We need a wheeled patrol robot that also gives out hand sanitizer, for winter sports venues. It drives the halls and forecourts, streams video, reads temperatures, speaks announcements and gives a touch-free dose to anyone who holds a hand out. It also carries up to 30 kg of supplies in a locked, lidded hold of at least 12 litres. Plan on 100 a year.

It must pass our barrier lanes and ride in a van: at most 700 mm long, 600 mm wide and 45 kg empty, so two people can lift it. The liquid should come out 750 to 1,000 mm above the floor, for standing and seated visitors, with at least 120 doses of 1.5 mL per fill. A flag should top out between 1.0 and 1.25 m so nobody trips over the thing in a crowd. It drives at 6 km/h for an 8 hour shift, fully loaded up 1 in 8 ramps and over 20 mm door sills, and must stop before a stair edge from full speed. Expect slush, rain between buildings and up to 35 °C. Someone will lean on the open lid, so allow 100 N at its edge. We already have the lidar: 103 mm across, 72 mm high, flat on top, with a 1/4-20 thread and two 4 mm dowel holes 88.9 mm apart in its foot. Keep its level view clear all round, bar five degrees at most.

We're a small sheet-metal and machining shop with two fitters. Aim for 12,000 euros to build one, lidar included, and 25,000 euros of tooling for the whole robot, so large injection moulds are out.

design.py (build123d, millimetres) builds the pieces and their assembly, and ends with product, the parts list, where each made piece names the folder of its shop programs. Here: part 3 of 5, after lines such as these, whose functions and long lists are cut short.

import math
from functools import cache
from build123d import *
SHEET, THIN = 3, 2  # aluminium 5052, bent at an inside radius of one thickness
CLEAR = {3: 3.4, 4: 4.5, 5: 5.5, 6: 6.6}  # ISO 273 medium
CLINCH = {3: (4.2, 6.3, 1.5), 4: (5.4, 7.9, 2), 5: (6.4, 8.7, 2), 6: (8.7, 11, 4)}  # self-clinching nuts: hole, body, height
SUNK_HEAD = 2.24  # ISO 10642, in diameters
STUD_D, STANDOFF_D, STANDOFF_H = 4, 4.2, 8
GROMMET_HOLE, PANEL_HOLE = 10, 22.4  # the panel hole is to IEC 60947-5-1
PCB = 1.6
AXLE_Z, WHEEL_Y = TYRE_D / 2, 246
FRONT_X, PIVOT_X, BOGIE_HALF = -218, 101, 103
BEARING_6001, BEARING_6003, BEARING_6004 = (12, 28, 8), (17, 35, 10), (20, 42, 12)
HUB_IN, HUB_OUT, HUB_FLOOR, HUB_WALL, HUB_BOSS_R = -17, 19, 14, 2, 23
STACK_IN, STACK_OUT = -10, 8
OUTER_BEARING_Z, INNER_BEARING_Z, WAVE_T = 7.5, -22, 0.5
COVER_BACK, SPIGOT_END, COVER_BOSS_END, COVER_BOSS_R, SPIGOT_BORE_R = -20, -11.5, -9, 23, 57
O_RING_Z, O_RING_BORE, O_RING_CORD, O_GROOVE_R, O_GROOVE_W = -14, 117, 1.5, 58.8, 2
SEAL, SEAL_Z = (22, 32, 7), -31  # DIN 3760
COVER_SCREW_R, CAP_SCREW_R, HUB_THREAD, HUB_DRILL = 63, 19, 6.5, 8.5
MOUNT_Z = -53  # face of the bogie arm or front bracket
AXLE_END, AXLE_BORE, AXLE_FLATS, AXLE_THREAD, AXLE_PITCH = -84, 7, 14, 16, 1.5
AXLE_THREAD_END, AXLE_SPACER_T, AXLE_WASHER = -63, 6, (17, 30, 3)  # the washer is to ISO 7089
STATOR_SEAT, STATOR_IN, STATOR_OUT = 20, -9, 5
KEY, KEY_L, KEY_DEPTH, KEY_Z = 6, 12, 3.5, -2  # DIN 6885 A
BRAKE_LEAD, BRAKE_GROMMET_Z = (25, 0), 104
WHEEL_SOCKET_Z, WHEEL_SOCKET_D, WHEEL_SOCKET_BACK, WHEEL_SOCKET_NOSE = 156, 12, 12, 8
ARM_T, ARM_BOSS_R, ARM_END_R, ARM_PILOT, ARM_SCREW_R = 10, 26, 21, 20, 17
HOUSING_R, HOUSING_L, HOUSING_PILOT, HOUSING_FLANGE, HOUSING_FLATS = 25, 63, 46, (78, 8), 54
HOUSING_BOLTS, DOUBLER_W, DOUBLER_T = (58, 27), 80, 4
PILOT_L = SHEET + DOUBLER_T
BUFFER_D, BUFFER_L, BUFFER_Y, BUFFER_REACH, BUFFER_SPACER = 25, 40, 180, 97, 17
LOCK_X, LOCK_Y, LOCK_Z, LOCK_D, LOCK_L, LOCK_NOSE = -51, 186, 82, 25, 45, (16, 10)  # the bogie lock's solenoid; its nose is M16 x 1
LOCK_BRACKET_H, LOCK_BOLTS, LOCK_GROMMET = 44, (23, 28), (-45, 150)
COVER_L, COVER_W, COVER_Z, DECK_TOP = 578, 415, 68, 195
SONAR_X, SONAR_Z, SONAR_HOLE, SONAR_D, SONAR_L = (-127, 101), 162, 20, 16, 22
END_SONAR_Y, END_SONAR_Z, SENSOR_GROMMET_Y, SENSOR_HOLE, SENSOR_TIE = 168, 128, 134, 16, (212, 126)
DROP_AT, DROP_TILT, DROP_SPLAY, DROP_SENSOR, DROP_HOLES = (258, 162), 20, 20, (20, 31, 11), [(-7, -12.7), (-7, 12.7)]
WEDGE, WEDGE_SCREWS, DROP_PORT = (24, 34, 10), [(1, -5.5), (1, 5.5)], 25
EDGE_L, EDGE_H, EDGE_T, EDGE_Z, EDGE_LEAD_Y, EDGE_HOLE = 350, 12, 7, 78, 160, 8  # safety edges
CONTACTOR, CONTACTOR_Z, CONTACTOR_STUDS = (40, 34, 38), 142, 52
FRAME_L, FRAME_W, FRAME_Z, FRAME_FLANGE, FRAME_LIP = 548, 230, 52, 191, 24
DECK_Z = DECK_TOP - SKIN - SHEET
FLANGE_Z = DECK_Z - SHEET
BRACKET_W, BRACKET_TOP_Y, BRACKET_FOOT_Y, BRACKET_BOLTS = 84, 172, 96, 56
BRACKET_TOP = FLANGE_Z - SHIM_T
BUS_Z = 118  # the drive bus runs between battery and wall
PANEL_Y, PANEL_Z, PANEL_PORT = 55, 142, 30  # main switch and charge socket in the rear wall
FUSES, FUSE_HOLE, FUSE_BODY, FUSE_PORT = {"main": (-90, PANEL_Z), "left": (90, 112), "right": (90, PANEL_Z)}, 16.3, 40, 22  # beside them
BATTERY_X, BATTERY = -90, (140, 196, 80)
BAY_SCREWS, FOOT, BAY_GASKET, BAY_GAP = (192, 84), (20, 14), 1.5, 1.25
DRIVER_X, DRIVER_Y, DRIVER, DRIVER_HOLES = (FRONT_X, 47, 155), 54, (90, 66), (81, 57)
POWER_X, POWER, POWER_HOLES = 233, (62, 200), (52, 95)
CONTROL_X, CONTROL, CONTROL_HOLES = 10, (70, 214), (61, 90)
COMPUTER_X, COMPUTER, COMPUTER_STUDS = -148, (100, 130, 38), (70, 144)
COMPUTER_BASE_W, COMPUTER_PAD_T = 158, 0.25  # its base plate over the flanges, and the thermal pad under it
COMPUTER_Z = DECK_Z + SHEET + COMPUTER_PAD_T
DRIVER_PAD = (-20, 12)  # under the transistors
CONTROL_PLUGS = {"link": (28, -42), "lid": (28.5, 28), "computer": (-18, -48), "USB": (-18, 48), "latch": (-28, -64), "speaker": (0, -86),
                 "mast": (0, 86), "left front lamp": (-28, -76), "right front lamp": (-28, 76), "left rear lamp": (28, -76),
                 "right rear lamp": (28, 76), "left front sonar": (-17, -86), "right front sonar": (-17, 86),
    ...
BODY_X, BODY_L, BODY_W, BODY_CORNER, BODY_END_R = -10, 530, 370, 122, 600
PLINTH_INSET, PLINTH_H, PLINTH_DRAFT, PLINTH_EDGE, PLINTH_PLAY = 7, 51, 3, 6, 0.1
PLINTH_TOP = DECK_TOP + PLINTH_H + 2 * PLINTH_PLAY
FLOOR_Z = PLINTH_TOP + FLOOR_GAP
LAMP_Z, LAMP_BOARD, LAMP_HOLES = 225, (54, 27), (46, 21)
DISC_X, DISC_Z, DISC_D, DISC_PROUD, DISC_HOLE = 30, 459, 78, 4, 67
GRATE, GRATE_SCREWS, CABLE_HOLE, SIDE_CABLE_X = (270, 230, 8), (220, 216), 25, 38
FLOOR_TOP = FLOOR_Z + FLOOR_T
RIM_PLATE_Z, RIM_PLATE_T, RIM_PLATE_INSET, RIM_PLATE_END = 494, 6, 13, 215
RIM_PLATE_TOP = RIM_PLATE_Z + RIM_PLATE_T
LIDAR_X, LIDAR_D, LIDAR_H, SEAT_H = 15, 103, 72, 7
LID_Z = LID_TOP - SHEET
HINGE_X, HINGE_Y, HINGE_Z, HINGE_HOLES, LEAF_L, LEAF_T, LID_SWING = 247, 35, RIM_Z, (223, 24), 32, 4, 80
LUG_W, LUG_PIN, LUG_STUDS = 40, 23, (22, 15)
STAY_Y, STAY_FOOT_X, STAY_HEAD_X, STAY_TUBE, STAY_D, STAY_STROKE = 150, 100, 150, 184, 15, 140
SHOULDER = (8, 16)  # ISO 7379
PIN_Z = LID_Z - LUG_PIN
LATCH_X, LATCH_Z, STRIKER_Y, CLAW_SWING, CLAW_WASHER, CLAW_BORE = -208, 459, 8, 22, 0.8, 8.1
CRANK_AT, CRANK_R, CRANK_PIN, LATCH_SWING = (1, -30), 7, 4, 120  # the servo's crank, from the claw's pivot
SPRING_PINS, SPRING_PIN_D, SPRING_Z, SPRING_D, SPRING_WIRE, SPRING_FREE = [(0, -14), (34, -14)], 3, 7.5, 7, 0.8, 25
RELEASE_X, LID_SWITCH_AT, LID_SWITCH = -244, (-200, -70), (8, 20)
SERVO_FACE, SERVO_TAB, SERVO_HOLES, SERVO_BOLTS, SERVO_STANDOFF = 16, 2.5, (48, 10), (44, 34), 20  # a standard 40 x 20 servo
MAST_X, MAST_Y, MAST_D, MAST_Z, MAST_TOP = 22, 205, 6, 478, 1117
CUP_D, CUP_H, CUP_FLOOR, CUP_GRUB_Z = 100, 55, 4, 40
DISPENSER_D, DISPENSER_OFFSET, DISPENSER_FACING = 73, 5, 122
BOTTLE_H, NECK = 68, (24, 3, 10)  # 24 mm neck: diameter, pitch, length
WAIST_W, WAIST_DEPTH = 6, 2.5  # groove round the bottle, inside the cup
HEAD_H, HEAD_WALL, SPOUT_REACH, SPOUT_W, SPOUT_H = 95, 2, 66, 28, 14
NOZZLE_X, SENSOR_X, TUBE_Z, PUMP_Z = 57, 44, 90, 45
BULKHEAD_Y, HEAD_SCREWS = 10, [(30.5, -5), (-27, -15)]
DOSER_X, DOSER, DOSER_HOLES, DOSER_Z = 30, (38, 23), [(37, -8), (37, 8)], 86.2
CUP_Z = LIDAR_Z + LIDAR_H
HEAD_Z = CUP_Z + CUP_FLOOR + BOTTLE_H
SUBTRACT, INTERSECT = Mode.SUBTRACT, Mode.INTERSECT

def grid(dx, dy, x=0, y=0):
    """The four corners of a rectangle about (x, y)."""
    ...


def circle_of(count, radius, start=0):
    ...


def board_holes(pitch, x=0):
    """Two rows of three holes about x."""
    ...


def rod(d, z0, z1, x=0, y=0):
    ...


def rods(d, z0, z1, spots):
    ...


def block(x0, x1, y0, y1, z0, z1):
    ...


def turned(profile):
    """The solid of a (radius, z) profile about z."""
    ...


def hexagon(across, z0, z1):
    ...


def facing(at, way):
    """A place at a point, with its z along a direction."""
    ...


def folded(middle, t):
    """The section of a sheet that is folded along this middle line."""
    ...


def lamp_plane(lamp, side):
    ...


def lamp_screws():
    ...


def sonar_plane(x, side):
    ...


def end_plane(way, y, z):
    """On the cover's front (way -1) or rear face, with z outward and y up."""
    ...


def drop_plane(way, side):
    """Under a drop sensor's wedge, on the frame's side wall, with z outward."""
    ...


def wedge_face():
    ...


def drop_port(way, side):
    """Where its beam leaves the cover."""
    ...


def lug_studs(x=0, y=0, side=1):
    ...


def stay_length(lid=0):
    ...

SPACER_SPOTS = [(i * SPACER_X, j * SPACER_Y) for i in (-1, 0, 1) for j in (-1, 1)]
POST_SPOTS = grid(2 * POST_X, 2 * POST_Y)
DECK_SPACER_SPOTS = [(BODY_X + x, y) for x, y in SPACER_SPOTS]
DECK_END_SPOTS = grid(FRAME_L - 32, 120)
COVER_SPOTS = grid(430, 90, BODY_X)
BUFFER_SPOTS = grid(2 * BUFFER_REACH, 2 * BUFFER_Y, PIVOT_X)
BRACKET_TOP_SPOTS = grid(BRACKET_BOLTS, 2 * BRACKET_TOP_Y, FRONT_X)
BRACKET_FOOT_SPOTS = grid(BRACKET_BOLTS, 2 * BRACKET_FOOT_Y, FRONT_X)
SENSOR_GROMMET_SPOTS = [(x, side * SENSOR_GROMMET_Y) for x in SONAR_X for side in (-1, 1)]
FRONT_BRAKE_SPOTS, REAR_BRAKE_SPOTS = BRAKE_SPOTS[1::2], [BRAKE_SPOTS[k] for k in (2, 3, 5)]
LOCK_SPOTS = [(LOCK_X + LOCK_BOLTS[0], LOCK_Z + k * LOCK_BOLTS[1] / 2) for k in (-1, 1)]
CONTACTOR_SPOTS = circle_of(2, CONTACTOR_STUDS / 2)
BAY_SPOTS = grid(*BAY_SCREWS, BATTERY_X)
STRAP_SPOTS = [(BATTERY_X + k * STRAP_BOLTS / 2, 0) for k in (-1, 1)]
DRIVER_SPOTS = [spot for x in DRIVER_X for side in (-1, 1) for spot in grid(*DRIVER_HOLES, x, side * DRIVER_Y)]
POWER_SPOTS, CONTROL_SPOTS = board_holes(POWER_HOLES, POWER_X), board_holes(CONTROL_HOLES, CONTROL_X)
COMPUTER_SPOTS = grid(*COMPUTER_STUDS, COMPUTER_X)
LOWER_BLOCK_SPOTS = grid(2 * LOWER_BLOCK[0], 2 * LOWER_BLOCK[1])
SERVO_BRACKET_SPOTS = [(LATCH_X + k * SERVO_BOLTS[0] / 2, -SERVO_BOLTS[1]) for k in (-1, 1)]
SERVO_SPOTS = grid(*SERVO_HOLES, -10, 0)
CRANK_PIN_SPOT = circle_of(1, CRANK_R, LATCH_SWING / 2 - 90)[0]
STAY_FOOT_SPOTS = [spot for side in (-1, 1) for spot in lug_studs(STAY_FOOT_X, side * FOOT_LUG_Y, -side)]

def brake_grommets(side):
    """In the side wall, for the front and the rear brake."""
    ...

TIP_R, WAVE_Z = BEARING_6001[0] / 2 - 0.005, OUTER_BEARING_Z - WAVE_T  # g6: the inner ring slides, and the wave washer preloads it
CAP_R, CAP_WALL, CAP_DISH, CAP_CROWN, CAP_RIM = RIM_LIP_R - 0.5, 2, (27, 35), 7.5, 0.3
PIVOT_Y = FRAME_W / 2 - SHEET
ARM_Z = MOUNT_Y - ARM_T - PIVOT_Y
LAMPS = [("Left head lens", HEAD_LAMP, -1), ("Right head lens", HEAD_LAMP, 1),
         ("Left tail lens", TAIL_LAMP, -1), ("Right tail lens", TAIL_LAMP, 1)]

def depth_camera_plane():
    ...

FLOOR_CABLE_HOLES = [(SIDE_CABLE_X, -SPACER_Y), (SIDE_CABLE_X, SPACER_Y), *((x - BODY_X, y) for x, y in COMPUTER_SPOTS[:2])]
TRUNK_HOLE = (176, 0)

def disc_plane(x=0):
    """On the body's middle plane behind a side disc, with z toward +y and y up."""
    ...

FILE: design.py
def make_hinge_leaf(moving):
    """Half of a cranked hinge with tapped leaves; its pin lies along y at the very edge of the lid, so that no gap opens behind it"""
    low = (LID_Z - LEAF_T if moving else RIM_PLATE_TOP) - HINGE_Z
    strap = [(-10, low), (-5, low), (1, -2), (-3, 0), (-6 if moving else -9, low + LEAF_T), (-10, low + LEAF_T)]
    along = facing((0, 0, 0), (0, 1, 0))
    spans = [(-8, 8)] if moving else [(-20, -8.1), (8.1, 20)]
    with BuildPart() as leaf:
        add(block(-LEAF_L, -9, -20, 20, low, low + LEAF_T))
        for y0, y1 in spans:
            with BuildSketch(Plane.XZ.offset(-y1)):
                Polygon(*strap, align=None)
            extrude(amount=y1 - y0)
            add(along * rod(8, y0, y1))
        if moving:
            add(along * rod(4.06, -20, 20), mode=SUBTRACT)
        else:
            add(along * rod(4, -20, 20))
        add(rods(4, low, low + LEAF_T, HINGE_LEAF_SPOTS), mode=SUBTRACT)
    return leaf.part


HINGE_LEAF_SPOTS = [(HINGE_HOLES[0] - HINGE_X, k * HINGE_HOLES[1] / 2) for k in (-1, 1)]


def make_lug():
    """An angle for a shoulder screw: both ends of each gas spring, and the latch's striker"""
    with BuildPart() as lug:
        with BuildSketch(Plane.YZ):
            add(folded([(LUG_STUDS[1] + 8, SHEET / 2), (SHEET / 2, SHEET / 2), (SHEET / 2, LUG_PIN + 10)], SHEET))
        extrude(amount=LUG_W / 2, both=True)
        fillet(lug.edges().filter_by(Axis.Y).group_by(Axis.Z)[-1], 10)
        add(rods(CLEAR[4], 0, SHEET, lug_studs()), mode=SUBTRACT)
        add(facing((0, 0, LUG_PIN), (0, 1, 0)) * rod(6.3, 0, SHEET), mode=SUBTRACT)
    return lug.part


def stay_eye(z):
    with BuildPart() as eye:
        with BuildSketch(Plane.XZ):
            with Locations((0, z)):
                Circle(7.5)
                Circle(SHOULDER[0] / 2 + 0.04, mode=SUBTRACT)
        extrude(amount=SHOULDER[1] / 2 - 0.2, both=True)
    return eye.part


STAY_GUIDE, STAY_PISTON = STAY_TUBE - 10, 8


def make_stay_tube():
    """Hangs from the lid, rod down, so that the oil lies on the seal and cushions the end of the stroke."""
    bottom = STAY_GUIDE - STAY_PISTON - STAY_STROKE
    with BuildPart() as tube:
        add([stay_eye(0), rod(8, 5, 14), rod(STAY_D, 14, STAY_TUBE)])
        add([rod(12.06, bottom, STAY_GUIDE), rod(6.06, bottom, STAY_TUBE)], mode=SUBTRACT)
    return tube.part


def make_stay_rod():
    """Its piston meets the tube's end when the lid is fully open; with the lid shut, 11 of its stroke are left."""
    piston = STAY_GUIDE - (stay_length(LID_SWING) - stay_length())
    with BuildPart() as piston_rod:
        add([stay_eye(stay_length()), rod(6, piston, stay_length() - 5), rod(12, piston - STAY_PISTON, piston)])
    return piston_rod.part


# Latch. The claw turns on a pivot of its own, and its spring snaps it over the striker when the lid is pushed shut.
# The servo's crank only pushes its tail aside. Without power, a 3 mm rod presses its arm down, through the hole of a security screw in the ledge.

def latch_plane():
    """On the claw's pivot, with z along it, x forward and y up."""
    return Plane((LATCH_X, -SHEET / 2, LATCH_Z), x_dir=(-1, 0, 0), z_dir=(0, 1, 0))


def make_servo():
    with BuildPart() as servo:
        add([block(-30, 10, -10, 10, -44, -7), block(-37.5, 17.5, -9, 9, -SERVO_FACE - SERVO_TAB, -SERVO_FACE), rod(13, -7, -5)])
        add([rod(6.06, -15, -5), *rods(CLEAR[3], -SERVO_FACE - SERVO_TAB, -SERVO_FACE, SERVO_SPOTS)], mode=SUBTRACT)
    return servo.part


HORN_Z = SERVO_FACE - SERVO_STANDOFF - CLAW_WASHER
SPRING_L = SPRING_PINS[1][0] - SPRING_PINS[0][0] - SPRING_PIN_D


def make_servo_horn():
    with BuildPart() as horn:
        add([rod(6, -14.9, -4.9), rod(20, -4.9, 0)])
        add(rod(3, -4.9, 0, *CRANK_PIN_SPOT), mode=SUBTRACT)
    return horn.part


def make_crank_pin():
    with BuildPart() as pin:
        add([rod(3, -4.5, 0), rod(CRANK_PIN, 0, 8)])
        add(block(-2, 2, -0.3, 0.3, 7, 8), mode=SUBTRACT)
    return pin.part


def make_lid_switch():
    with BuildPart() as switch:
        add([rod(LID_SWITCH[0], -LID_SWITCH[1], 0), rod(LID_SWITCH[0] + 3, 0, 1.5)])
    return switch.part


def make_servo_bracket():
    """Carries the claw, its spring and the servo; the striker's head comes down in its slot."""
    leg, top = -CLAW_WASHER - SHEET / 2, RIM_PLATE_Z - LATCH_Z - SHEET / 2
    bolts = SHEET / 2 - SERVO_BOLTS[1]
    with BuildPart() as bracket:
        with BuildSketch(Plane.YZ):
            add(folded([(top, bolts - 9), (top, leg), (-44, leg)], SHEET))
        extrude(amount=40, both=True)
        with BuildSketch(Plane.XY.offset(leg)):
            Circle(6.3 / 2)
            with Locations(SPRING_PINS[1]):
                Circle(SPRING_PIN_D / 2)
            with Locations(CRANK_AT):
                with Locations((0, -0.75 * CRANK_R)):
                    RectangleRounded(17.4, 9, 2.5)
                with Locations(SERVO_SPOTS):
                    Circle(STANDOFF_D / 2)
        extrude(amount=SHEET, both=True, mode=SUBTRACT)
        add(block(-8, 8, 17, top + SHEET, bolts - 9, 0), mode=SUBTRACT)
        with BuildSketch(Plane.XZ.offset(-top)):
            with Locations((-SERVO_BOLTS[0] / 2, bolts), (SERVO_BOLTS[0] / 2, bolts)):
                Circle(CLINCH[4][0] / 2)
        extrude(amount=SHEET, both=True, mode=SUBTRACT)
    return bracket.part


def make_latch_claw():
    """Its nose is a ramp of 45 degrees; its jaw is an arc about the pivot, so that a pull on the lid can't turn it."""
    throat = SHOULDER[0] / 2 + 0.4
    jaw = PIN_Z - LATCH_Z + throat
    nose, root = circle_of(1, jaw, 100)[0], (throat, math.sqrt(jaw ** 2 - throat ** 2))
    tail = CRANK_AT[0] + CRANK_PIN_SPOT[0] - CRANK_PIN / 2
    arm = LATCH_X - RELEASE_X + 4
    with BuildPart() as claw:
        with BuildSketch() as outline:
            with BuildLine():
                Polyline(root, (throat, 18), (-9, 8), (-9, -8), (-tail, -41), (tail, -41), (tail, -10), (13, 0), (13, 12), (arm, 12),
                         (arm, 20), (13, 20), (13, 38), (nose[0] + 11, nose[1] + 13), (nose[0], nose[1] + 2), nose)
                RadiusArc(nose, root, jaw)
            make_face()
            fillet(outline.vertices(), 0.8)
            Circle(CLAW_BORE / 2, mode=SUBTRACT)
            with Locations(SPRING_PINS[0]):
                Circle(SPRING_PIN_D / 2, mode=SUBTRACT)
        extrude(amount=SHEET)
    return claw.part


def make_claw_spring():
    return make_ring(SPRING_D - 2 * SPRING_WIRE, SPRING_D, SPRING_L)


# Dispenser; the spout points along its own +x

def make_cup():
    """Holds the bottle off centre on the lidar's cap; a grub screw in the wide side stands in the bottle's groove"""
    pocket = DISPENSER_D + 0.6
    with BuildPart() as cup:
        add(rod(CUP_D, 0, CUP_H))
        fillet(cup.edges().group_by(Axis.Z)[-1], 3)
        with BuildSketch():  # cored from below
            Circle(CUP_D / 2 - 2.5)
            with Locations((DISPENSER_OFFSET, 0)):
                Circle(pocket / 2 + 2, mode=SUBTRACT)
            Rectangle(CUP_D, 12, mode=SUBTRACT)
        extrude(amount=CUP_H - 3, mode=SUBTRACT)
        with Locations((DISPENSER_OFFSET, 0, CUP_H)):
            CounterSinkHole(pocket / 2, pocket / 2 + 1, CUP_H - CUP_FLOOR, 90)
        with Locations(facing((-CUP_D / 2, 0, CUP_GRUB_Z), (-1, 0, 0))):
            CounterBoreHole(CLEAR[5] / 2, 3, 8.2, CUP_D / 2)  # for an M5 insert
    return cup.part


def make_bottle():
    r, neck = DISPENSER_D / 2, NECK[0] / 2
    waist = CUP_GRUB_Z - CUP_FLOOR - BOTTLE_H

    def groove(wall):
        low, high = waist - WAIST_W / 2 - wall, waist + WAIST_W / 2 + wall
        return [(r - wall, low), (r - wall - WAIST_DEPTH, low), (r - wall - WAIST_DEPTH, high), (r - wall, high)]

    with BuildPart() as bottle:
        add(turned([(0, -BOTTLE_H), (r - 2, -BOTTLE_H), (r, 2 - BOTTLE_H), *groove(0), (r, -1), (r - 1, 0), (neck, 0), (neck, NECK[2]),
                    (neck - 3, NECK[2]), (neck - 3, -1.5), (r - 1.5, -1.5), *groove(1.5)[::-1], (r - 1.5, 2 - BOTTLE_H), (0, 2 - BOTTLE_H)]))
    return bottle.part


BASE_T, NECK_SOCKET, NECK_COLLAR, NECK_SEAL, COLLAR_H, VENT_X = 3, 12, 27, 2.5, 14.5, 5.5
COLLAR_LEDGE, COLLAR_PLAY, COLLAR_RIBS, COLLAR_RIB_W, COLLAR_RIB_H, COLLAR_BARB = 1.5, 0.3, 6, 1.5, 1, 0.6
BULKHEAD_T, HOLDER, HOLDER_Z, HOLDER_PLAY = 5, (37, 11.3, 52), 15, 0.3
HOLDER_Y = BULKHEAD_Y + BULKHEAD_T + HOLDER_PLAY
HEAD_BORE_R, TAB_W, TAB_L, BARB = DISPENSER_D / 2 - HEAD_WALL, 12, 12, 0.7
PUMP_SCREWS = [(-14, PUMP_Z + 14), (14, PUMP_Z - 14)]


def make_head_chassis():
    """The bottle and its closure clamp its ledge between them; its bulkhead carries the pump on one side and the cells on the other"""
    pocket_r, slot, way_in, catch = NECK_COLLAR / 2 + COLLAR_PLAY, COLLAR_RIB_W / 2 + COLLAR_PLAY, 2 * COLLAR_H + 1.5, COLLAR_H + COLLAR_PLAY
    barbs = turned([(NECK_COLLAR / 2 - COLLAR_BARB, catch), (pocket_r, catch), (pocket_r, COLLAR_H + 2)])
    with BuildPart() as chassis:
        add([rod(DISPENSER_D, 0, BASE_T), rod(NECK_COLLAR + 4, 0, COLLAR_H + 2)])
        add(block(-26, 26, BULKHEAD_Y, BULKHEAD_Y + BULKHEAD_T, 0, HEAD_H - SPOUT_H - 4))
        x, back = HOLDER[0] / 2 + HOLDER_PLAY, HOLDER_Y + HOLDER[1] + HOLDER_PLAY
        add(block(-x - 1.6, x + 1.6, BULKHEAD_Y, back + 1.6, 0, HOLDER_Z + 18) & rod(2 * HEAD_BORE_R - 0.8, 0, HEAD_H))
        add(block(-x, x, HOLDER_Y - HOLDER_PLAY, back, HOLDER_Z, HEAD_H), mode=SUBTRACT)  # the cell holder lifts out
        # The closure snaps in from above, with its ribs in slots
        add([rod(2 * pocket_r, COLLAR_LEDGE, way_in), rod(NECK[0] + 2 * COLLAR_PLAY, 0, COLLAR_LEDGE)], mode=SUBTRACT)
        with PolarLocations(0, COLLAR_RIBS, 180 / COLLAR_RIBS):
            add(block(0, pocket_r + 2.2, -slot, slot, COLLAR_LEDGE, way_in), mode=SUBTRACT)
        add(barbs & block(-NECK_COLLAR, NECK_COLLAR, -4, 4, 0, way_in))
        for x, y in HEAD_SCREWS:
            add([rod(2.5, 0, BASE_T, x, y), rod(5, 0, 1.9, x, y)], mode=SUBTRACT)
        add([facing((x, BULKHEAD_Y, z), (0, 1, 0)) * rod(1.7, 0, 4) for x, z in PUMP_SCREWS], mode=SUBTRACT)
    return chassis.part


def make_screw_collar():
    """The bottle's moulded closure, so that no liquid touches a printed piece; its ports squeeze dip tube and vent valve"""
    with BuildPart() as collar:
        add(rod(NECK_COLLAR, COLLAR_LEDGE, COLLAR_H))
        with PolarLocations(0, COLLAR_RIBS, 180 / COLLAR_RIBS):
            add(block(0, NECK_COLLAR / 2 + COLLAR_RIB_H, -COLLAR_RIB_W / 2, COLLAR_RIB_W / 2, COLLAR_LEDGE, COLLAR_H))
        add([rod(NECK[0], 0, NECK_SOCKET), rod(3.5, 0, COLLAR_H), rod(3, 0, COLLAR_H, VENT_X)], mode=SUBTRACT)
    return collar.part


def make_vent_valve():
    """Its membrane lets air in after a dose and out as the bottle warms, and no liquid out when the lid tips it"""
    with BuildPart() as valve:
        add(turned([(0, -4), (1.3, -4), (1.75, -3), (1.75, 0), (2.5, 0), (2.5, 0.8), (0.8, 0.8), (0.8, -3.7), (0, -3.7)]))
    return valve.part


def spout_outline(inset=0):
    with BuildSketch() as outline:
        Circle(DISPENSER_D / 2 - inset)
        with Locations((SPOUT_REACH / 2, 0)):
            SlotOverall(SPOUT_REACH - 2 * inset, SPOUT_W - 2 * inset)
        roots = outline.vertices().filter_by_position(Axis.X, 20, DISPENSER_D / 2)
        fillet(roots, 12 + inset)
    return outline.sketch


def make_head_shell():
    under, top = HEAD_H - SPOUT_H, HEAD_H - HEAD_WALL
    with BuildPart() as shell:
        add(rod(DISPENSER_D, BASE_T, under))
        with BuildSketch(Plane.XY.offset(under)):
            add(spout_outline())
        extrude(amount=top - under)
        add(rod(DISPENSER_D - 2 * HEAD_WALL, BASE_T, top), mode=SUBTRACT)
        with BuildSketch(Plane.XY.offset(under + HEAD_WALL)):
            add(spout_outline(HEAD_WALL))
        extrude(amount=SPOUT_H, mode=SUBTRACT)
        add([*rods(8, BASE_T, BASE_T + 10, HEAD_SCREWS), *rods(5, under + 1, DOSER_Z, DOSER_HOLES)])
        add([*rods(1.7, BASE_T, BASE_T + 8, HEAD_SCREWS), *rods(1.7, under, DOSER_Z, DOSER_HOLES)], mode=SUBTRACT)
        add(rods(6.2, under, under + HEAD_WALL, [(NOZZLE_X, 0), (SENSOR_X, 0)]), mode=SUBTRACT)
        r, low = HEAD_BORE_R + BARB + 0.2, top - TAB_L
        groove = turned([(0, low), (r, low), (r, low + 1.9), (r - 1.2, low + 3.1), (0, low + 3.1)])
        add(groove & block(-TAB_W / 2 - 1, TAB_W / 2 + 1, -r, r, 0, top), mode=SUBTRACT)  # for the cap's barbs
        add(block(-20, -12, -DISPENSER_D, 0, top - 1, top), mode=SUBTRACT)  # nail notch on the far side
    return shell.part


def make_head_cap():
    """Snaps off for changing the cells; a post keeps their holder down."""
    r = HEAD_BORE_R - 0.3
    tabs = turned([(r - 1.2, 0), (r - 1.2, -TAB_L), (r, -TAB_L), (HEAD_BORE_R + BARB, 2 - TAB_L), (r, 3 - TAB_L), (r, 0)])
    with BuildPart() as cap:
        with BuildSketch():
            add(spout_outline())
        extrude(amount=HEAD_WALL)
        fillet(cap.edges().group_by(Axis.Z)[-1], 1.5)
        with BuildSketch():
            add(spout_outline(HEAD_WALL + 0.3))
            add(spout_outline(HEAD_WALL + 1.5), mode=SUBTRACT)
        extrude(amount=-2.5)
        with PolarLocations(0, 2):
            add(tabs & block(-TAB_W / 2, TAB_W / 2, 0, DISPENSER_D, -TAB_L, 0))
        add(rod(6, HOLDER_Z + HOLDER[2] + 0.5 + HEAD_WALL - HEAD_H, 0, 0, HOLDER_Y + HOLDER[1] / 2))
        add(rods(4, DOSER_Z + PCB + HEAD_WALL - HEAD_H, 0, [(DOSER_X - 9, -8), (DOSER_X - 9, 8)]))  # back the board's sockets
    return cap.part


def make_pump():
    """Diaphragm pump about its own middle: in below, out above, the motor toward -x"""
    motor = facing((0, 0, 0), (-1, 0, 0))
    with BuildPart() as pump:
        add([block(-12, 8, -10, 10, -10, 10), block(-18, 18, BULKHEAD_Y - 2, BULKHEAD_Y, -18, 18), rod(2.5, -17, 17), motor * rod(15.5, 12, 31)])
        add([rod(1.6, -17, 17), motor * rod(9, 4, 10), motor * rod(2.06, 10, 31), motor * rod(10.4, 14, 27)], mode=SUBTRACT)
        add([facing((x, 0, z - PUMP_Z), (0, 1, 0)) * rod(2.5, 0, 10) for x, z in PUMP_SCREWS], mode=SUBTRACT)
    return pump.part


def make_pump_rotor():
    with BuildPart() as rotor:
        add([rod(2, 4.1, 31.5), rod(6, 4.1, 9.9, 1), rod(10, 14.05, 26.95)])
    return rotor.part


DIP_TUBE_L = PUMP_Z - 11 + BOTTLE_H - 5


def make_outlet_tube():
    with BuildPart() as tube:
        with BuildLine(Plane.XZ):
            FilletPolyline((0, PUMP_Z + 11), (0, TUBE_Z), (NOZZLE_X - 5, TUBE_Z), radius=12)
        with BuildSketch(Plane.XY.offset(PUMP_Z + 11)):
            Circle(2)
            Circle(1, mode=SUBTRACT)
        sweep()
    return tube.part

def make_nozzle():
    """An elbow with a barb for the tube; z = 0 is the spout's underside."""
    barb, rise = facing((0, 0, TUBE_Z - HEAD_H + SPOUT_H), (-1, 0, 0)), TUBE_Z - HEAD_H + SPOUT_H
    with BuildPart() as nozzle:
        add([turned([(0, -4), (2, -4), (3, -1), (3, HEAD_WALL), (4, HEAD_WALL), (4, rise + 2), (0, rise + 2)]), barb * rod(2.5, 0, 11)])
        add([rod(1.8, -4, rise + 1), barb * rod(1.6, 0, 11)], mode=SUBTRACT)
    return nozzle.part


CELL_Y, CELL_PITCH, CELL_BAY, CELL_D, CELL_L = 6.1, 11.6, 10.6, 10.3, 44.3  # IEC LR03


def make_cell_holder():
    with BuildPart() as holder:
        add(block(-HOLDER[0] / 2, HOLDER[0] / 2, 0, HOLDER[1], 0, HOLDER[2]))
        add(block(-9, 9, 0, 1.6, 0, HEAD_H - HEAD_WALL - HOLDER_Z - 1))  # pull tab
        for k in (-1, 0, 1):
            x = k * CELL_PITCH
            add([rod(CELL_BAY, 4, 4 + CELL_L, x, CELL_Y), block(x - 4.8, x + 4.8, CELL_Y, HOLDER[1], 4, 4 + CELL_L)], mode=SUBTRACT)
    return holder.part


def make_cell():
    with BuildPart() as cell:
        add([rod(CELL_D, 0, CELL_L - 1.2), rod(3.7, 0, CELL_L)])
    return cell.part


# Boards and the computer

def make_board(size, holes, d=3.2):
    with BuildPart() as board:
        with BuildSketch():
            RectangleRounded(*size, 2)
        extrude(amount=PCB)
        add(rods(d, 0, PCB, holes), mode=SUBTRACT)
    return board.part


def make_motor_controller():
    return make_board(DRIVER, grid(*DRIVER_HOLES))


def make_power_board():
    return make_board(POWER, board_holes(POWER_HOLES))


def make_supervisor_board():
    x, y = CONTROL_PLUGS["link"]
    with BuildPart() as board:
        add(make_board(CONTROL, board_holes(CONTROL_HOLES)))
        add(rods(3, 0, PCB, [(x + 1.74, y + k * 2.35) for k in (-1, 1)]), mode=SUBTRACT)  # pegs of the Micro-Fit socket
    return board.part


def make_lamp_board():
    return make_board(LAMP_BOARD, lamp_screws(), 2.4)


def make_dispenser_board():
    return make_board(DOSER, [(x - DOSER_X, y) for x, y in DOSER_HOLES], 2.4)


COMPUTER_PORTS = {"power": (-48, 9, 11.4), "lidar": (-12, 11.9, 6.8), "hub": (12, 9, 3.4), "supervisor": (48, 12.6, 5.2)}  # y, width, height
COMPUTER_PORT_Z = 20


def make_computer():
    """A fanless box with two mounting flanges. Its processor lies on the aluminium base plate, which gives most of the heat to the deck"""
    with BuildPart() as computer:
        add([make_pad(*COMPUTER), make_pad(COMPUTER[0] - 10, COMPUTER_BASE_W, THIN)])
        with Locations((0, 0, COMPUTER[2])), GridLocations(0, 9, 1, 13):
            Box(COMPUTER[0], 6, 16, mode=SUBTRACT)
        add(rods(CLEAR[4], 0, THIN, grid(*COMPUTER_STUDS)), mode=SUBTRACT)
        for y, width, height in COMPUTER_PORTS.values():
            with Locations((COMPUTER[0] / 2, y, COMPUTER_PORT_Z)):
                Box(27, width, height, mode=SUBTRACT)
        with Locations((0, COMPUTER[1] / 2, COMPUTER_PORT_Z)):
            Box(9, 14, 3.4, mode=SUBTRACT)  # USB-C for the depth camera
    return computer.part


def make_computer_pad():
    """Filled silicone of 3 W/(m K) under the computer's whole base; the studs locate it and their nuts press it"""
    with BuildPart() as pad:
        add(make_pad(COMPUTER[0], COMPUTER_BASE_W, COMPUTER_PAD_T))
        add(rods(CLEAR[5], 0, COMPUTER_PAD_T, grid(*COMPUTER_STUDS)), mode=SUBTRACT)
    return pad.part


# Standard parts

def make_ring(bore, d, length, z=0):
    with BuildPart() as ring:
        add(turned([(bore / 2, z), (d / 2, z), (d / 2, z + length), (bore / 2, z + length)]))
    return ring.part


def make_pad(length, width, height):
    with BuildPart() as pad:
        add(block(-length / 2, length / 2, -width / 2, width / 2, 0, height))
    return pad.part


def make_bearing_ring(size, outer):
    """Drawn without its balls and seals"""
    bore, d, width = size
    race = bore + 0.32 * (d - bore)
    return make_ring(race + 0.1, d, width) if outer else make_ring(bore, race, width)


def make_o_ring():
    with BuildPart() as ring:
        Torus((O_RING_BORE + O_RING_CORD) / 2, O_RING_CORD / 2)
    return ring.part


def make_button_screw(d, length):
    r, h = {3: 5.7, 4: 7.6, 5: 9.5, 6: 10.5}[d] / 2, 0.55 * d
    with BuildPart() as screw:
        add(turned([(0, -length), (d / 2, -length), (d / 2, 0), (r, 0), (r, 0.15 * h), (0.85 * r, 0.55 * h), (0.5 * r, h), (0, h)]))
        add(hexagon(0.62 * d, 0.3 * h, h), mode=SUBTRACT)
    return screw.part


def make_cap_screw(d, length, head):
    with BuildPart() as screw:
        add([rod(d, -length, 0), rod(head, 0, d)])
        add(hexagon(0.8 * d, d / 2, d), mode=SUBTRACT)
    return screw.part


def make_shoulder_screw(shoulder=SHOULDER, threaded=(6, 11), head=(13, 5.5)):
    """Each size is a diameter and a length."""
    top = shoulder[1] + head[1]
    with BuildPart() as screw:
        add([rod(threaded[0], -threaded[1], 0), rod(shoulder[0], 0, shoulder[1]), rod(head[0], shoulder[1], top)])
        add(hexagon(shoulder[0] / 2, top - 0.6 * head[1], top), mode=SUBTRACT)
    return screw.part


def make_sunk_screw(d, length):
    with BuildPart() as screw:
        add(turned([(0, -length), (d / 2, -length), (d / 2, -0.62 * d), (SUNK_HEAD * d / 2, 0), (0, 0)]))
        add(hexagon(0.62 * d, -0.45 * d, 0), mode=SUBTRACT)
    return screw.part


def make_tapping_screw(d, length):
    with BuildPart() as screw:
        add(turned([(0, -length), (0.1 * d, -length), (d / 2, 0.8 * d - length), (d / 2, 0), (0.95 * d, 0), (0.95 * d, 0.48 * d),
                    (0.63 * d, 0.83 * d), (0, 0.83 * d)]))
    return screw.part


def make_pin(d, z0, z1):
    with BuildPart() as pin:
        add(rod(d, z0, z1))
    return pin.part


def make_spring_pin(length):
    with BuildPart() as pin:
        add(rod(SPRING_PIN_D, 0, length))
        add(make_ring(2, 2 * SPRING_PIN_D, 1.2, length - 3.2), mode=SUBTRACT)
    return pin.part


def make_nut(d, across, height):
    with BuildPart() as nut:
        add(hexagon(across, 0, height))
        add(rod(d, 0, height), mode=SUBTRACT)
    return nut.part


def make_locking_nut(d, across, body, height):
    with BuildPart() as nut:
        add([hexagon(across, 0, body), rod(0.88 * across, body, height)])
        add(rod(d, 0, height), mode=SUBTRACT)
    return nut.part


def make_foot(d, height):
    with BuildPart() as foot:
        add(turned([(0, 0), (d / 2, 0), (0.42 * d, -height), (0, -height)]))
    return foot.part


def make_clinch_nut(d):
    hole, body, height = CLINCH[d]
    with BuildPart() as nut:
        add(turned([(d / 2, -0.9), (hole / 2, -0.9), (hole / 2, 0), (body / 2, 0), (body / 2, height), (d / 2, height)]))
    return nut.part


def make_grommet(bore, hole=GROMMET_HOLE, wall=SHEET):
    """Snaps from above into a wall that stands on z = 0."""
    r = hole / 2
    with BuildPart() as grommet:
        add(turned([(bore / 2, -3), (r - 1, -3), (r + 0.6, -0.5), (r + 0.6, 0), (r, 0), (r, wall), (r + 2, wall), (r + 2, wall + 1.5),
                    (bore / 2, wall + 1.5)]))
    return grommet.part


def make_tie_mount():
    """Self-adhesive saddle; the cable lies along x."""
    with BuildPart() as mount:
        add([make_pad(19, 19, 1.2), make_pad(9, 5, 4.2)])
        add(block(-2.5, 2.5, -3, 3, 1.2, 3), mode=SUBTRACT)
    return mount.part


# Where each copy stands, what it moves with, what joins it, and the order of assembly
#
# Every machine screw and deck spacer without a locking nut is fitted with a threadlocker that is safe on plastics.
# For service, the three fuses unscrew at the rear; a wheel unplugs under the skirt; the battery drops out on its tray; tub and grate
# lift out over computer and supervisor. For repair, the body comes off whole by six screws, then plinth, cover and deck over the other
# boards; the shell comes off with its blocks once the rim plate is off, and the dome by eight screws.

UP, DOWN, AHEAD, BEHIND, LEFT, RIGHT = (0, 0, 1), (0, 0, -1), (-1, 0, 0), (1, 0, 0), (0, -1, 0), (0, 1, 0)
SIDES = {"left": -1, "right": 1}
AXLES = {"front": FRONT_X, "middle": PIVOT_X - BOGIE_HALF, "rear": PIVOT_X + BOGIE_HALF}
WHEELS = [(f"{hand} {axle} wheel", side, x, driver_x, "frame" if axle == "front" else f"{hand} bogie")
          for hand, side in SIDES.items() for (axle, x), driver_x in zip(AXLES.items(), DRIVER_X)]
BODY, FLIP = Pos(BODY_X, 0, 0), Rot(180, 0, 0)
CUP = BODY * Pos(LIDAR_X, 0, CUP_Z) * Rot(0, 0, DISPENSER_FACING)
HEAD = CUP * Pos(DISPENSER_OFFSET, 0, HEAD_Z - CUP_Z)
SPEAKER_DISC = BODY * Rot(0, 0, 180) * disc_plane(-DISC_X).location
MAST_DISC = BODY * disc_plane(MAST_X).location
LATCH = BODY * latch_plane().location
SERVO = LATCH * Pos(*CRANK_AT, HORN_Z)
ENDS = {"front": -1, "rear": 1}
CORNERS = [(f"{hand} {name}", way, side) for name, way in ENDS.items() for hand, side in SIDES.items()]

places, bodies, joins, saddles = {}, {"frame": []}, [], {}


def put(piece, place, body="frame", **joined):
    """Adds a copy and gives its name; each keyword is a kind of join to another copy."""
    places.setdefault(piece, []).append(place)
    copy = f"{piece}-{len(places[piece])}"
    bodies.setdefault(body, []).append(copy)
    joins.extend([copy, other, how] for how, other in joined.items())
    return copy


def scatter(piece, place, spots, z, body="frame", flip=False, **joined):
    """Copies at several spots of one plane."""
    return [put(piece, place * Pos(x, y, z) * (FLIP if flip else Pos()), body, **joined) for x, y in spots]


def step(copies, way, travel):
    return {"put": [copies] if isinstance(copies, str) else copies, "from": list(way), "travel": travel}


def route(copies, *moves):
    """A way in of several straight moves, given from the copies' place outward."""
    return {"put": copies, "path": moves}


def first(copy):
    return {"put": [copy]}


def group(name, steps, way, travel):
    """Built on the bench, then fitted as one."""
    return [{"group": name, "steps": steps}, step(f"@{name}", way, travel)]


def point(place, x=0, y=0, z=0):
    return [round(v, 2) for v in (place * Pos(x, y, z)).position]


def direction(place, x=0, y=0, z=0):
    return [round(v, 5) for v in ((place * Pos(x, y, z)).position - place.position).normalized()]


def bearing(number, place, shaft_body, seat_body, seat):
    return [put(f"Bearing {number} outer ring", place, seat_body, press=seat), put(f"Bearing {number} inner ring", place, shaft_body)]


def saddle(name, on, at, along, up, body="frame"):
    """Sticks on a tie mount, and notes the hold that it gives a harness."""
    place = Plane(at, x_dir=along, z_dir=up).location
    copy = put("Tie mount", place, body, glue=on)
    saddles[name] = (copy, place)
    return step(copy, up, 10)


def build_hub_motor(wheel, at, carrier):
    out, inward = direction(at, z=1), direction(at, z=-1)
    hub, cover, axle = put("Hub", at, wheel), put("Hub cover", at, wheel), put("Axle", at, carrier)
    stator = put("Stator", at, carrier, glue=axle)
    return [
        first(hub),
        step(put("Tyre", at, wheel, press=hub), out, 60),
        step(put("Magnet ring", at * Pos(0, 0, STACK_IN), wheel, glue=hub), inward, 45),
        step(bearing(6001, at * Pos(0, 0, OUTER_BEARING_Z), carrier, wheel, hub), inward, 50),
        *group(f"{wheel} stator", [
            first(axle),
            step(put("Key", at * Pos(0, KEY_DEPTH - STATOR_SEAT / 2, KEY_Z), carrier), DOWN, 15),
            step([stator, put("Encoder head", at, carrier)], out, 40),
            step(put("Wave washer", at * Pos(0, 0, WAVE_Z), carrier), out, 15)], inward, 55),  # its waves are drawn flat
        *group(f"{wheel} cover", [
            first(cover),
            step(bearing(6003, at * Pos(0, 0, INNER_BEARING_Z), carrier, wheel, cover), out, 25),
            step(put("Lip seal", at * Pos(0, 0, SEAL_Z), wheel, press=cover), inward, 15),
            step(put("Encoder ring", at * Pos(0, 0, SPIGOT_END), wheel, glue=cover), out, 10),
            step(put("O-ring", at * Pos(0, 0, O_RING_Z), wheel), out, 15)], inward, 80),
        step(scatter("Screw M3x8", at, circle_of(6, COVER_SCREW_R), COVER_BACK, wheel, flip=True), inward, 70),
        step(put("Axle sleeve", at * Pos(0, 0, MOUNT_Z), carrier), inward, 65),
        step(put("Axle bush", at * Pos(0, 0, AXLE_END - 2), carrier, press=axle), inward, 15),
        step(put("Wheel cap", at * Pos(0, 0, HUB_OUT), wheel), out, 20),
        step(scatter("Screw M3x6", at, circle_of(4, CAP_SCREW_R), HUB_OUT + CAP_WALL, wheel), out, 20)]


def contactor_place():
    return Plane((FRAME_L / 2 - SHEET, 0, CONTACTOR_Z), x_dir=LEFT, z_dir=AHEAD).location


def build_frame():
    frame, floor = put("Frame", Pos()), FRAME_Z + SHEET
    steps = [
        first(frame),
        step(scatter("Standoff", Pos(), DRIVER_SPOTS + POWER_SPOTS, FRAME_Z, press=frame), DOWN, 15),
        route(scatter("Clinch nut M5", Pos(), BRACKET_FOOT_SPOTS + BAY_SPOTS, floor, press=frame), (0, 0, 15), (20, 0, 0), (0, 0, 130)),
        step(scatter("Clinch nut M6", Pos(), DECK_SPACER_SPOTS, FLANGE_Z, flip=True, press=frame), DOWN, 15),
        *(route(scatter("Clinch nut M3", Pos(), spots, FLANGE_Z, flip=True, press=frame), (0, 0, -15), (inward, 0, 0), (0, 0, 30))
          for spots, inward in ((DECK_END_SPOTS[:2], 30), (DECK_END_SPOTS[2:], -30))),
        step(scatter("Stud M4", contactor_place(), CONTACTOR_SPOTS, -SHEET, press=frame), BEHIND, 15),
        step(scatter("Grommet", Pos(), SENSOR_GROMMET_SPOTS, FLANGE_Z, snap=frame), UP, 15)]
    for side in SIDES.values():
        inward = (0, -side, 0)
        wall = lambda x, z: facing((x, side * FRAME_W / 2, z), inward)
        nuts = [put("Clinch nut M6", wall(*spot) * Pos(0, 0, SHEET), press=frame) for spot in grid(*HOUSING_BOLTS, PIVOT_X, AXLE_Z)]
        nuts += [put("Clinch nut M5", wall(*spot) * Pos(0, 0, SHEET), press=frame) for spot in LOCK_SPOTS]
        for way in ENDS.values():
            small = scatter("Clinch nut M3", drop_plane(way, side).location, WEDGE_SCREWS, -SHEET, flip=True, press=frame)
            steps.append(route(small, (0, -15 * side, 0), (-35 * way, 0, 0), (0, 0, 140)))
        sockets = [wall(x, WHEEL_SOCKET_Z) * FLIP for x in DRIVER_X]
        steps += [route(nuts, (0, -15 * side, 0), (0, 0, 140)),
                  step([put("Wheel socket", at * Pos(0, 0, -SHEET)) for at in sockets], inward, 20),
                  step([put("Socket nut", at) for at in sockets], (0, side, 0), 15),
                  step([put("Small grommet", wall(*spot), snap=frame) for spot in (*brake_grommets(side), LOCK_GROMMET)], inward, 15)]
    corners = zip(grid(FRAME_L - 2 * SHEET, FRAME_W - 2 * SHEET), (0, -90, 90, 180))
    steps.append({"put": [put("Corner seal", Pos(*at, floor) * Rot(0, 0, turn), glue=frame) for at, turn in corners], "in_place": "poured"})
    for piece, y in (("Main switch", -PANEL_Y), ("Charge socket", PANEL_Y)):
        at = facing((FRAME_L / 2, y, PANEL_Z), BEHIND)
        steps += [step(put(piece, at), BEHIND, 45), step(put("Panel nut", at * Pos(0, 0, -SHEET) * FLIP), AHEAD, 45)]
    return [*steps,
            step(scatter("Stop spacer", Pos(), BUFFER_SPOTS, FLANGE_Z - BUFFER_SPACER), DOWN, 20),
            step(scatter("Rubber stop", Pos(), BUFFER_SPOTS, FLANGE_Z - BUFFER_SPACER), DOWN, 20),
            step(scatter("Screw M5x25", Pos(), BUFFER_SPOTS, DECK_Z), UP, 35)]


def build_drop_sensor(corner, way, side):
    """Two of the four sensors are turned over, so that every lead leaves downward."""
    wall = drop_plane(way, side).location
    wedge, face = put("Drop wedge", wall), wall * wedge_face()
    out, off = direction(wall, z=1), direction(face, z=1)
    return [*group(f"{corner} wedge", [first(wedge), step(scatter("Insert M3", face, DROP_HOLES, 0, press=wedge), off, 10)], out, 20),
            step(scatter("Screw M3x8", wall, WEDGE_SCREWS, SHEET), out, 25),
            step(put("Drop sensor", face if way != side else face * Pos(0, 0, DROP_SENSOR[2]) * FLIP), off, 20),
            step(scatter("Screw M3x16", face, DROP_HOLES, DROP_SENSOR[2]), off, 25)]


def build_lock(hand, side):
    at = Plane((LOCK_X, side * LOCK_Y, LOCK_Z), x_dir=(0, side, 0), z_dir=BEHIND).location
    out = (0, side, 0)
    return [*group(f"{hand} lock", [
                first(put("Lock bracket", at)),
                step([put("Lock solenoid", at), put("Lock bolt", at, f"{hand} bolt")], AHEAD, 30),
                step(put("Panel nut M16", at * Pos(0, 0, SHEET)), BEHIND, 25)], out, 30),
            step([put("Screw M5x10", facing((x, side * (FRAME_W / 2 + SHEET), z), out)) for x, z in LOCK_SPOTS], out, 90)]


def build_side(hand, side):
    out, inward, bogie = (0, side, 0), (0, -side, 0), f"{hand} bogie"
    on_axis = lambda x, y: Plane((x, side * y, AXLE_Z), x_dir=(-side, 0, 0), z_dir=out).location
    here = lambda spots: [spot for spot in spots if spot[1] * side > 0]
    pivot, front, rear = on_axis(PIVOT_X, PIVOT_Y), on_axis(FRONT_X, WHEEL_Y), on_axis(AXLES["rear"], WHEEL_Y)
    housing = put("Pivot housing", pivot)
    steps = [
        *build_lock(hand, side),
        *group(f"{hand} pivot", [
            first(housing),
            step(bearing(6004, pivot, bogie, "frame", housing), inward, 20),
            step(put("Pivot spacer", pivot * Pos(0, 0, BEARING_6004[2]), bogie), out, 60),
            step(bearing(6004, pivot * Pos(0, 0, HOUSING_L - BEARING_6004[2]), bogie, "frame", housing), out, 20),
            step(put("Pivot shaft", pivot, bogie), out, 85),
            step(put("Locknut KM4", pivot, bogie), inward, 20),
            step(put("Pivot doubler", pivot * Pos(0, 0, SHEET)), inward, 25)], out, 30),
        step(scatter("Screw M6x20", pivot, grid(*HOUSING_BOLTS), PILOT_L + HOUSING_FLANGE[1]), out, 90)]
    bracket = put("Front bracket", front)
    steps += [
        *group(f"{hand} front bracket", [
            first(bracket),
            step(scatter("Clinch nut M5", Pos(), here(BRACKET_TOP_SPOTS), BRACKET_TOP - SHEET, flip=True, press=bracket), DOWN, 15),
            step(put("Brake bush", front * Pos(*BRAKE_LEAD, MOUNT_Z - 8), press=bracket), inward, 15),
            step([put("Brake", front), put("Brake disc", front, f"{hand} front wheel")], out, 20),
            step(scatter("Screw M4x10", front, FRONT_BRAKE_SPOTS, MOUNT_Z - SHEET, flip=True), inward, 25)], out, 120),
        step(scatter("Screw M5x10", Pos(), here(BRACKET_FOOT_SPOTS), FRAME_Z - SHEET, flip=True), DOWN, 20),
        step(put("Bracket shim", Pos(FRONT_X, side * BRACKET_TOP_Y, BRACKET_TOP)), out, 40),
        step(scatter("Screw M5x10", Pos(), here(BRACKET_TOP_SPOTS), DECK_Z), UP, 20)]
    arm = put("Bogie arm", pivot * (Pos(0, 0, ARM_Z) if side < 0 else Pos(0, 0, ARM_Z + ARM_T) * Rot(0, 180, 0)), bogie)
    steps += [
        *group(f"{hand} arm", [
            first(arm),
            step(put("Brake bush", rear * Pos(*BRAKE_LEAD, MOUNT_Z - ARM_T), bogie, press=arm), inward, 15),
            step([put("Brake", rear, bogie), put("Brake disc", rear, f"{hand} rear wheel")], out, 20),
            step(scatter("Screw M4x16", rear, [(-side * x, y) for x, y in REAR_BRAKE_SPOTS], MOUNT_Z - ARM_T, bogie, flip=True), inward, 25)], out, 25),
        step(scatter("Screw M5x16", pivot, circle_of(4, ARM_SCREW_R, 45), ARM_Z + ARM_T, bogie), out, 25)]
    for wheel, _, x, _, carrier in (w for w in WHEELS if w[1] == side):
        at = on_axis(x, WHEEL_Y)
        back = at * Pos(0, 0, MOUNT_Z - (SHEET + AXLE_SPACER_T if carrier == "frame" else ARM_T)) * FLIP
        steps += group(wheel, build_hub_motor(wheel, at, carrier), out, 70)
        if carrier == "frame":
            steps.append(step(put("Axle spacer", back * Pos(0, 0, -AXLE_SPACER_T)), inward, 32))
        steps += [step(put("Axle washer", back, carrier), inward, 28),
                  step(put("Axle nut", back * Pos(0, 0, AXLE_WASHER[2]), carrier), inward, 28)]
    for name, way in ENDS.items():
        steps[:0] = [*build_drop_sensor(f"{hand} {name}", way, side),
                     saddle(f"{hand} {name} recess", "Frame-1", (way * SENSOR_TIE[0], side * FRAME_W / 2, SENSOR_TIE[1]), BEHIND, out)]
    return steps


def build_electrics():
    floor, boards = FRAME_Z + SHEET, FRAME_Z + STANDOFF_H
    drivers = [Pos(x, side * DRIVER_Y, boards) * Rot(0, 0, 90 - 90 * side) for _, side, _, x, _ in WHEELS]
    tray_top = FRAME_Z - BAY_GAP
    bay = Pos(BATTERY_X, 0, tray_top)
    battery, tray = put("Battery", bay), put("Battery tray", bay * Pos(0, 0, -SHEET))
    steps = [
        step([put("Thermal pad", at * Pos(*DRIVER_PAD, floor - boards), glue="Frame-1") for at in drivers], UP, 40),
        route([put("Motor controller", at) for at in drivers], (0, 0, 10), (20, 0, 0), (0, 0, 140)),
        route(scatter("Screw M3x6", Pos(), DRIVER_SPOTS, boards + PCB), (0, 0, 20), (20, 0, 0), (0, 0, 130)),
        route([put("Power board", Pos(POWER_X, 0, boards))], (0, 0, 30), (-40, 0, 0), (0, 0, 120)),
        route(scatter("Screw M3x6", Pos(), POWER_SPOTS, boards + PCB), (0, 0, 30), (-40, 0, 0), (0, 0, 120)),
        step(put("Contactor", contactor_place()), AHEAD, 45),
        step(scatter("Locknut M4", contactor_place(), CONTACTOR_SPOTS, SHEET), AHEAD, 45)]
    for name, spot in FUSES.items():
        at = facing((FRAME_L / 2, *spot), BEHIND)
        steps += [step(put("Main fuse" if name == "main" else "Bus fuse", at), BEHIND, 45),
                  step(put("Panel nut M16", at * Pos(0, 0, -SHEET) * FLIP), AHEAD, 45)]
    for hand, side in SIDES.items():
        wall, inward = side * PIVOT_Y, (0, -side, 0)
        feet = [put("Rubber foot", facing((BATTERY_X + x, wall, AXLE_Z), (0, side, 0)), glue="Frame-1") for x in (-40, 40)]
        steps += [step(feet, inward, 20),
                  *(saddle(f"{hand} bay {name}", "Frame-1", (BATTERY_X + x, wall, BUS_Z), BEHIND, inward) for name, x in (("front", -74), ("rear", 74))),
                  saddle(f"{hand} wall", "Frame-1", (PIVOT_X, wall, PANEL_Z), BEHIND, inward)]
    return [
        *steps,
        *group("battery", [
            first(tray),
            step(scatter("Stud M4", Pos(), STRAP_SPOTS, tray_top - SHEET, press=tray), DOWN, 15),
            step(put("Bay gasket", bay, glue=tray), UP, 20),
            step(battery, UP, 20),
            step(put("Battery pad", bay * Pos(0, 0, BATTERY[2]), glue=battery), UP, 15),
            step(put("Battery strap", bay), UP, 100),
            step(scatter("Locknut M4", Pos(), STRAP_SPOTS, tray_top + THIN), UP, 100)], DOWN, 100),
        step(scatter("Screw M5x10", Pos(), BAY_SPOTS, tray_top - SHEET, flip=True), DOWN, 20)]


def build_deck():
    deck, top = put("Deck", Pos(0, 0, DECK_Z)), DECK_Z + SHEET
    cover = put("Chassis cover", Pos())
    steps = [
        *group("deck", [
            first(deck),
            step(scatter("Standoff", Pos(), CONTROL_SPOTS, DECK_Z, press=deck), DOWN, 15),
            step(scatter("Stud M4", Pos(), COMPUTER_SPOTS, DECK_Z, press=deck), DOWN, 15),
            step(scatter("Clinch nut M4", Pos(), COVER_SPOTS, DECK_Z, flip=True, press=deck), DOWN, 15)], UP, 30),
        step(scatter("Sunk screw M3x10", Pos(), DECK_END_SPOTS, top), UP, 20),
        step(scatter("Deck spacer", BODY, SPACER_SPOTS, top), UP, 25),
        step(put("Supervisor board", Pos(CONTROL_X, 0, DECK_Z + STANDOFF_H)), UP, 60),
        step(scatter("Screw M3x6", Pos(), CONTROL_SPOTS, DECK_Z + STANDOFF_H + PCB), UP, 60),
        step(put("Computer pad", Pos(COMPUTER_X, 0, top), glue=deck), UP, 60),
        step(put("Computer", Pos(COMPUTER_X, 0, COMPUTER_Z)), UP, 60),
        step(scatter("Locknut M4", Pos(), COMPUTER_SPOTS, COMPUTER_Z + THIN), UP, 60),
        step(cover, UP, 200),
        step(scatter("Screw M4x10", Pos(), COVER_SPOTS, DECK_TOP), UP, 70)]
    steps += [step(put("Safety edge", end_plane(way, 0, EDGE_Z).location, glue=cover), (way, 0, 0), 30) for way in ENDS.values()]
    for _, way, side in CORNERS:
        for piece, port in (("Sonar", sonar_plane(SONAR_X[way > 0], side)), ("End sonar", end_plane(way, side * END_SONAR_Y, END_SONAR_Z))):
            sleeve = put("Sonar sleeve", port.location, press=cover)
            steps += [step(sleeve, port.z_dir, 16), step(put(piece, port.location, press=sleeve), port.z_dir, 30)]
        port = drop_port(way, side)
        steps.append(step(put("Drop window", port.location, glue=cover), port.z_dir, 10))
    steps.append(step(put("Foam kerb", BODY * Pos(0, 0, DECK_TOP), glue=cover), UP, 70))
    for hand, side in SIDES.items():
        steps += [saddle(f"{hand} front", deck, (-125, side * 98, top), BEHIND, UP),
                  saddle(f"{hand} front sonar", deck, (-78, side * 116, top), BEHIND, UP),
                  saddle(f"{hand} rear", deck, (85, side * 102, top), BEHIND, UP)]
    return [*steps, saddle("deck", deck, (100, 0, top), BEHIND, UP), saddle("depth camera", deck, (-192, 96, top), RIGHT, UP)]


def lamp_board_place(lamp, side):
    """The board's parts face the lens."""
    return BODY * lamp_plane(lamp, side).offset(-lamp["depth"] - PCB).location * Rot(0, 0, 90 - 90 * side)


def build_body():
    plinth = put("Plinth", BODY)
    lamps = [first(plinth)]
    for piece, lamp, side in LAMPS:
        at = lamp_board_place(lamp, side)
        inward = direction(at, z=-1)
        lamps += [step(put(piece, BODY, glue=plinth), inward, 25), step(put("Lamp board", at), inward, 15),
                  step(scatter("Tapping screw 2.2x6.5", at, lamp_screws(), 0, flip=True), inward, 15)]
    eye = BODY * depth_camera_plane().location
    lamps += [step(put("Camera collar", BODY, glue=plinth), BEHIND, 25), step(put("Depth camera", eye), BEHIND, 25),
              step(scatter("Tapping screw 2.2x6.5", eye, lamp_screws(), -PCB, flip=True), BEHIND, 15),
              step(put("Floor gasket", BODY * Pos(0, 0, PLINTH_TOP - PLINTH_PLAY), glue=plinth), UP, 15)]
    floor = put("Body floor", BODY * Pos(0, 0, FLOOR_Z))
    return [
        *group("plinth", lamps, UP, 70),
        *group("body floor", [
            first(floor),
            step(scatter("Stud M4", BODY, LOWER_BLOCK_SPOTS, FLOOR_Z, press=floor), DOWN, 15),
            step(scatter("Clinch nut M4", BODY, grid(*GRATE_SCREWS) + STAY_FOOT_SPOTS, FLOOR_Z, flip=True, press=floor), DOWN, 15),
            step(scatter("Large grommet", BODY, FLOOR_CABLE_HOLES, FLOOR_Z, snap=floor), UP, 15),
            step(put("Trunk grommet", BODY * Pos(*TRUNK_HOLE, FLOOR_Z), snap=floor), UP, 15),
            step(scatter("Body post", BODY, POST_SPOTS, FLOOR_TOP), UP, 50),
            step(scatter("Locknut M6", BODY, POST_SPOTS, FLOOR_Z, flip=True), DOWN, 15)], UP, 30),
        step(scatter("Screw M6x12", BODY, SPACER_SPOTS, FLOOR_TOP), UP, 50)]


def build_latch():
    bracket, claw = put("Servo bracket", LATCH), put("Latch claw", LATCH, "claw")
    face, back = -CLAW_WASHER, -CLAW_WASHER - SHEET
    claw_pin = put("Claw pin", LATCH * Pos(*SPRING_PINS[0], 0), "claw", press=claw)
    anchor = put("Anchor pin", LATCH * Pos(*SPRING_PINS[1], back), press=bracket)
    spring = put("Claw spring", LATCH * facing((SPRING_PIN_D / 2, SPRING_PINS[0][1], SPRING_Z), (1, 0, 0)))
    return [
        first(bracket),
        step(scatter("Clinch nut M4", BODY, SERVO_BRACKET_SPOTS, RIM_PLATE_Z - SHEET, flip=True, press=bracket), DOWN, 10),
        step(scatter("Servo standoff", SERVO, SERVO_SPOTS, face - HORN_Z, flip=True, press=bracket), RIGHT, 25),
        step(anchor, RIGHT, 15),
        *group("servo", [
            {"put": [put("Latch servo", SERVO), put("Servo horn", SERVO, "crank")]},
            step(put("Crank pin", SERVO * Pos(*CRANK_PIN_SPOT, 0), "crank"), RIGHT, 15)], LEFT, 40),
        step(scatter("Screw M3x8", SERVO, SERVO_SPOTS, -SERVO_FACE - SERVO_TAB, flip=True), LEFT, 35),
        step(put("Claw washer", LATCH * Pos(0, 0, face)), RIGHT, 15),
        *group("claw", [first(claw), step(claw_pin, RIGHT, 15)], RIGHT, 20),
        step(put("Claw pivot", LATCH * Pos(0, 0, face)), RIGHT, 25),
        step(put("Locknut M6", LATCH * Pos(0, 0, back) * FLIP), LEFT, 45),
        step(spring, RIGHT, 20)]
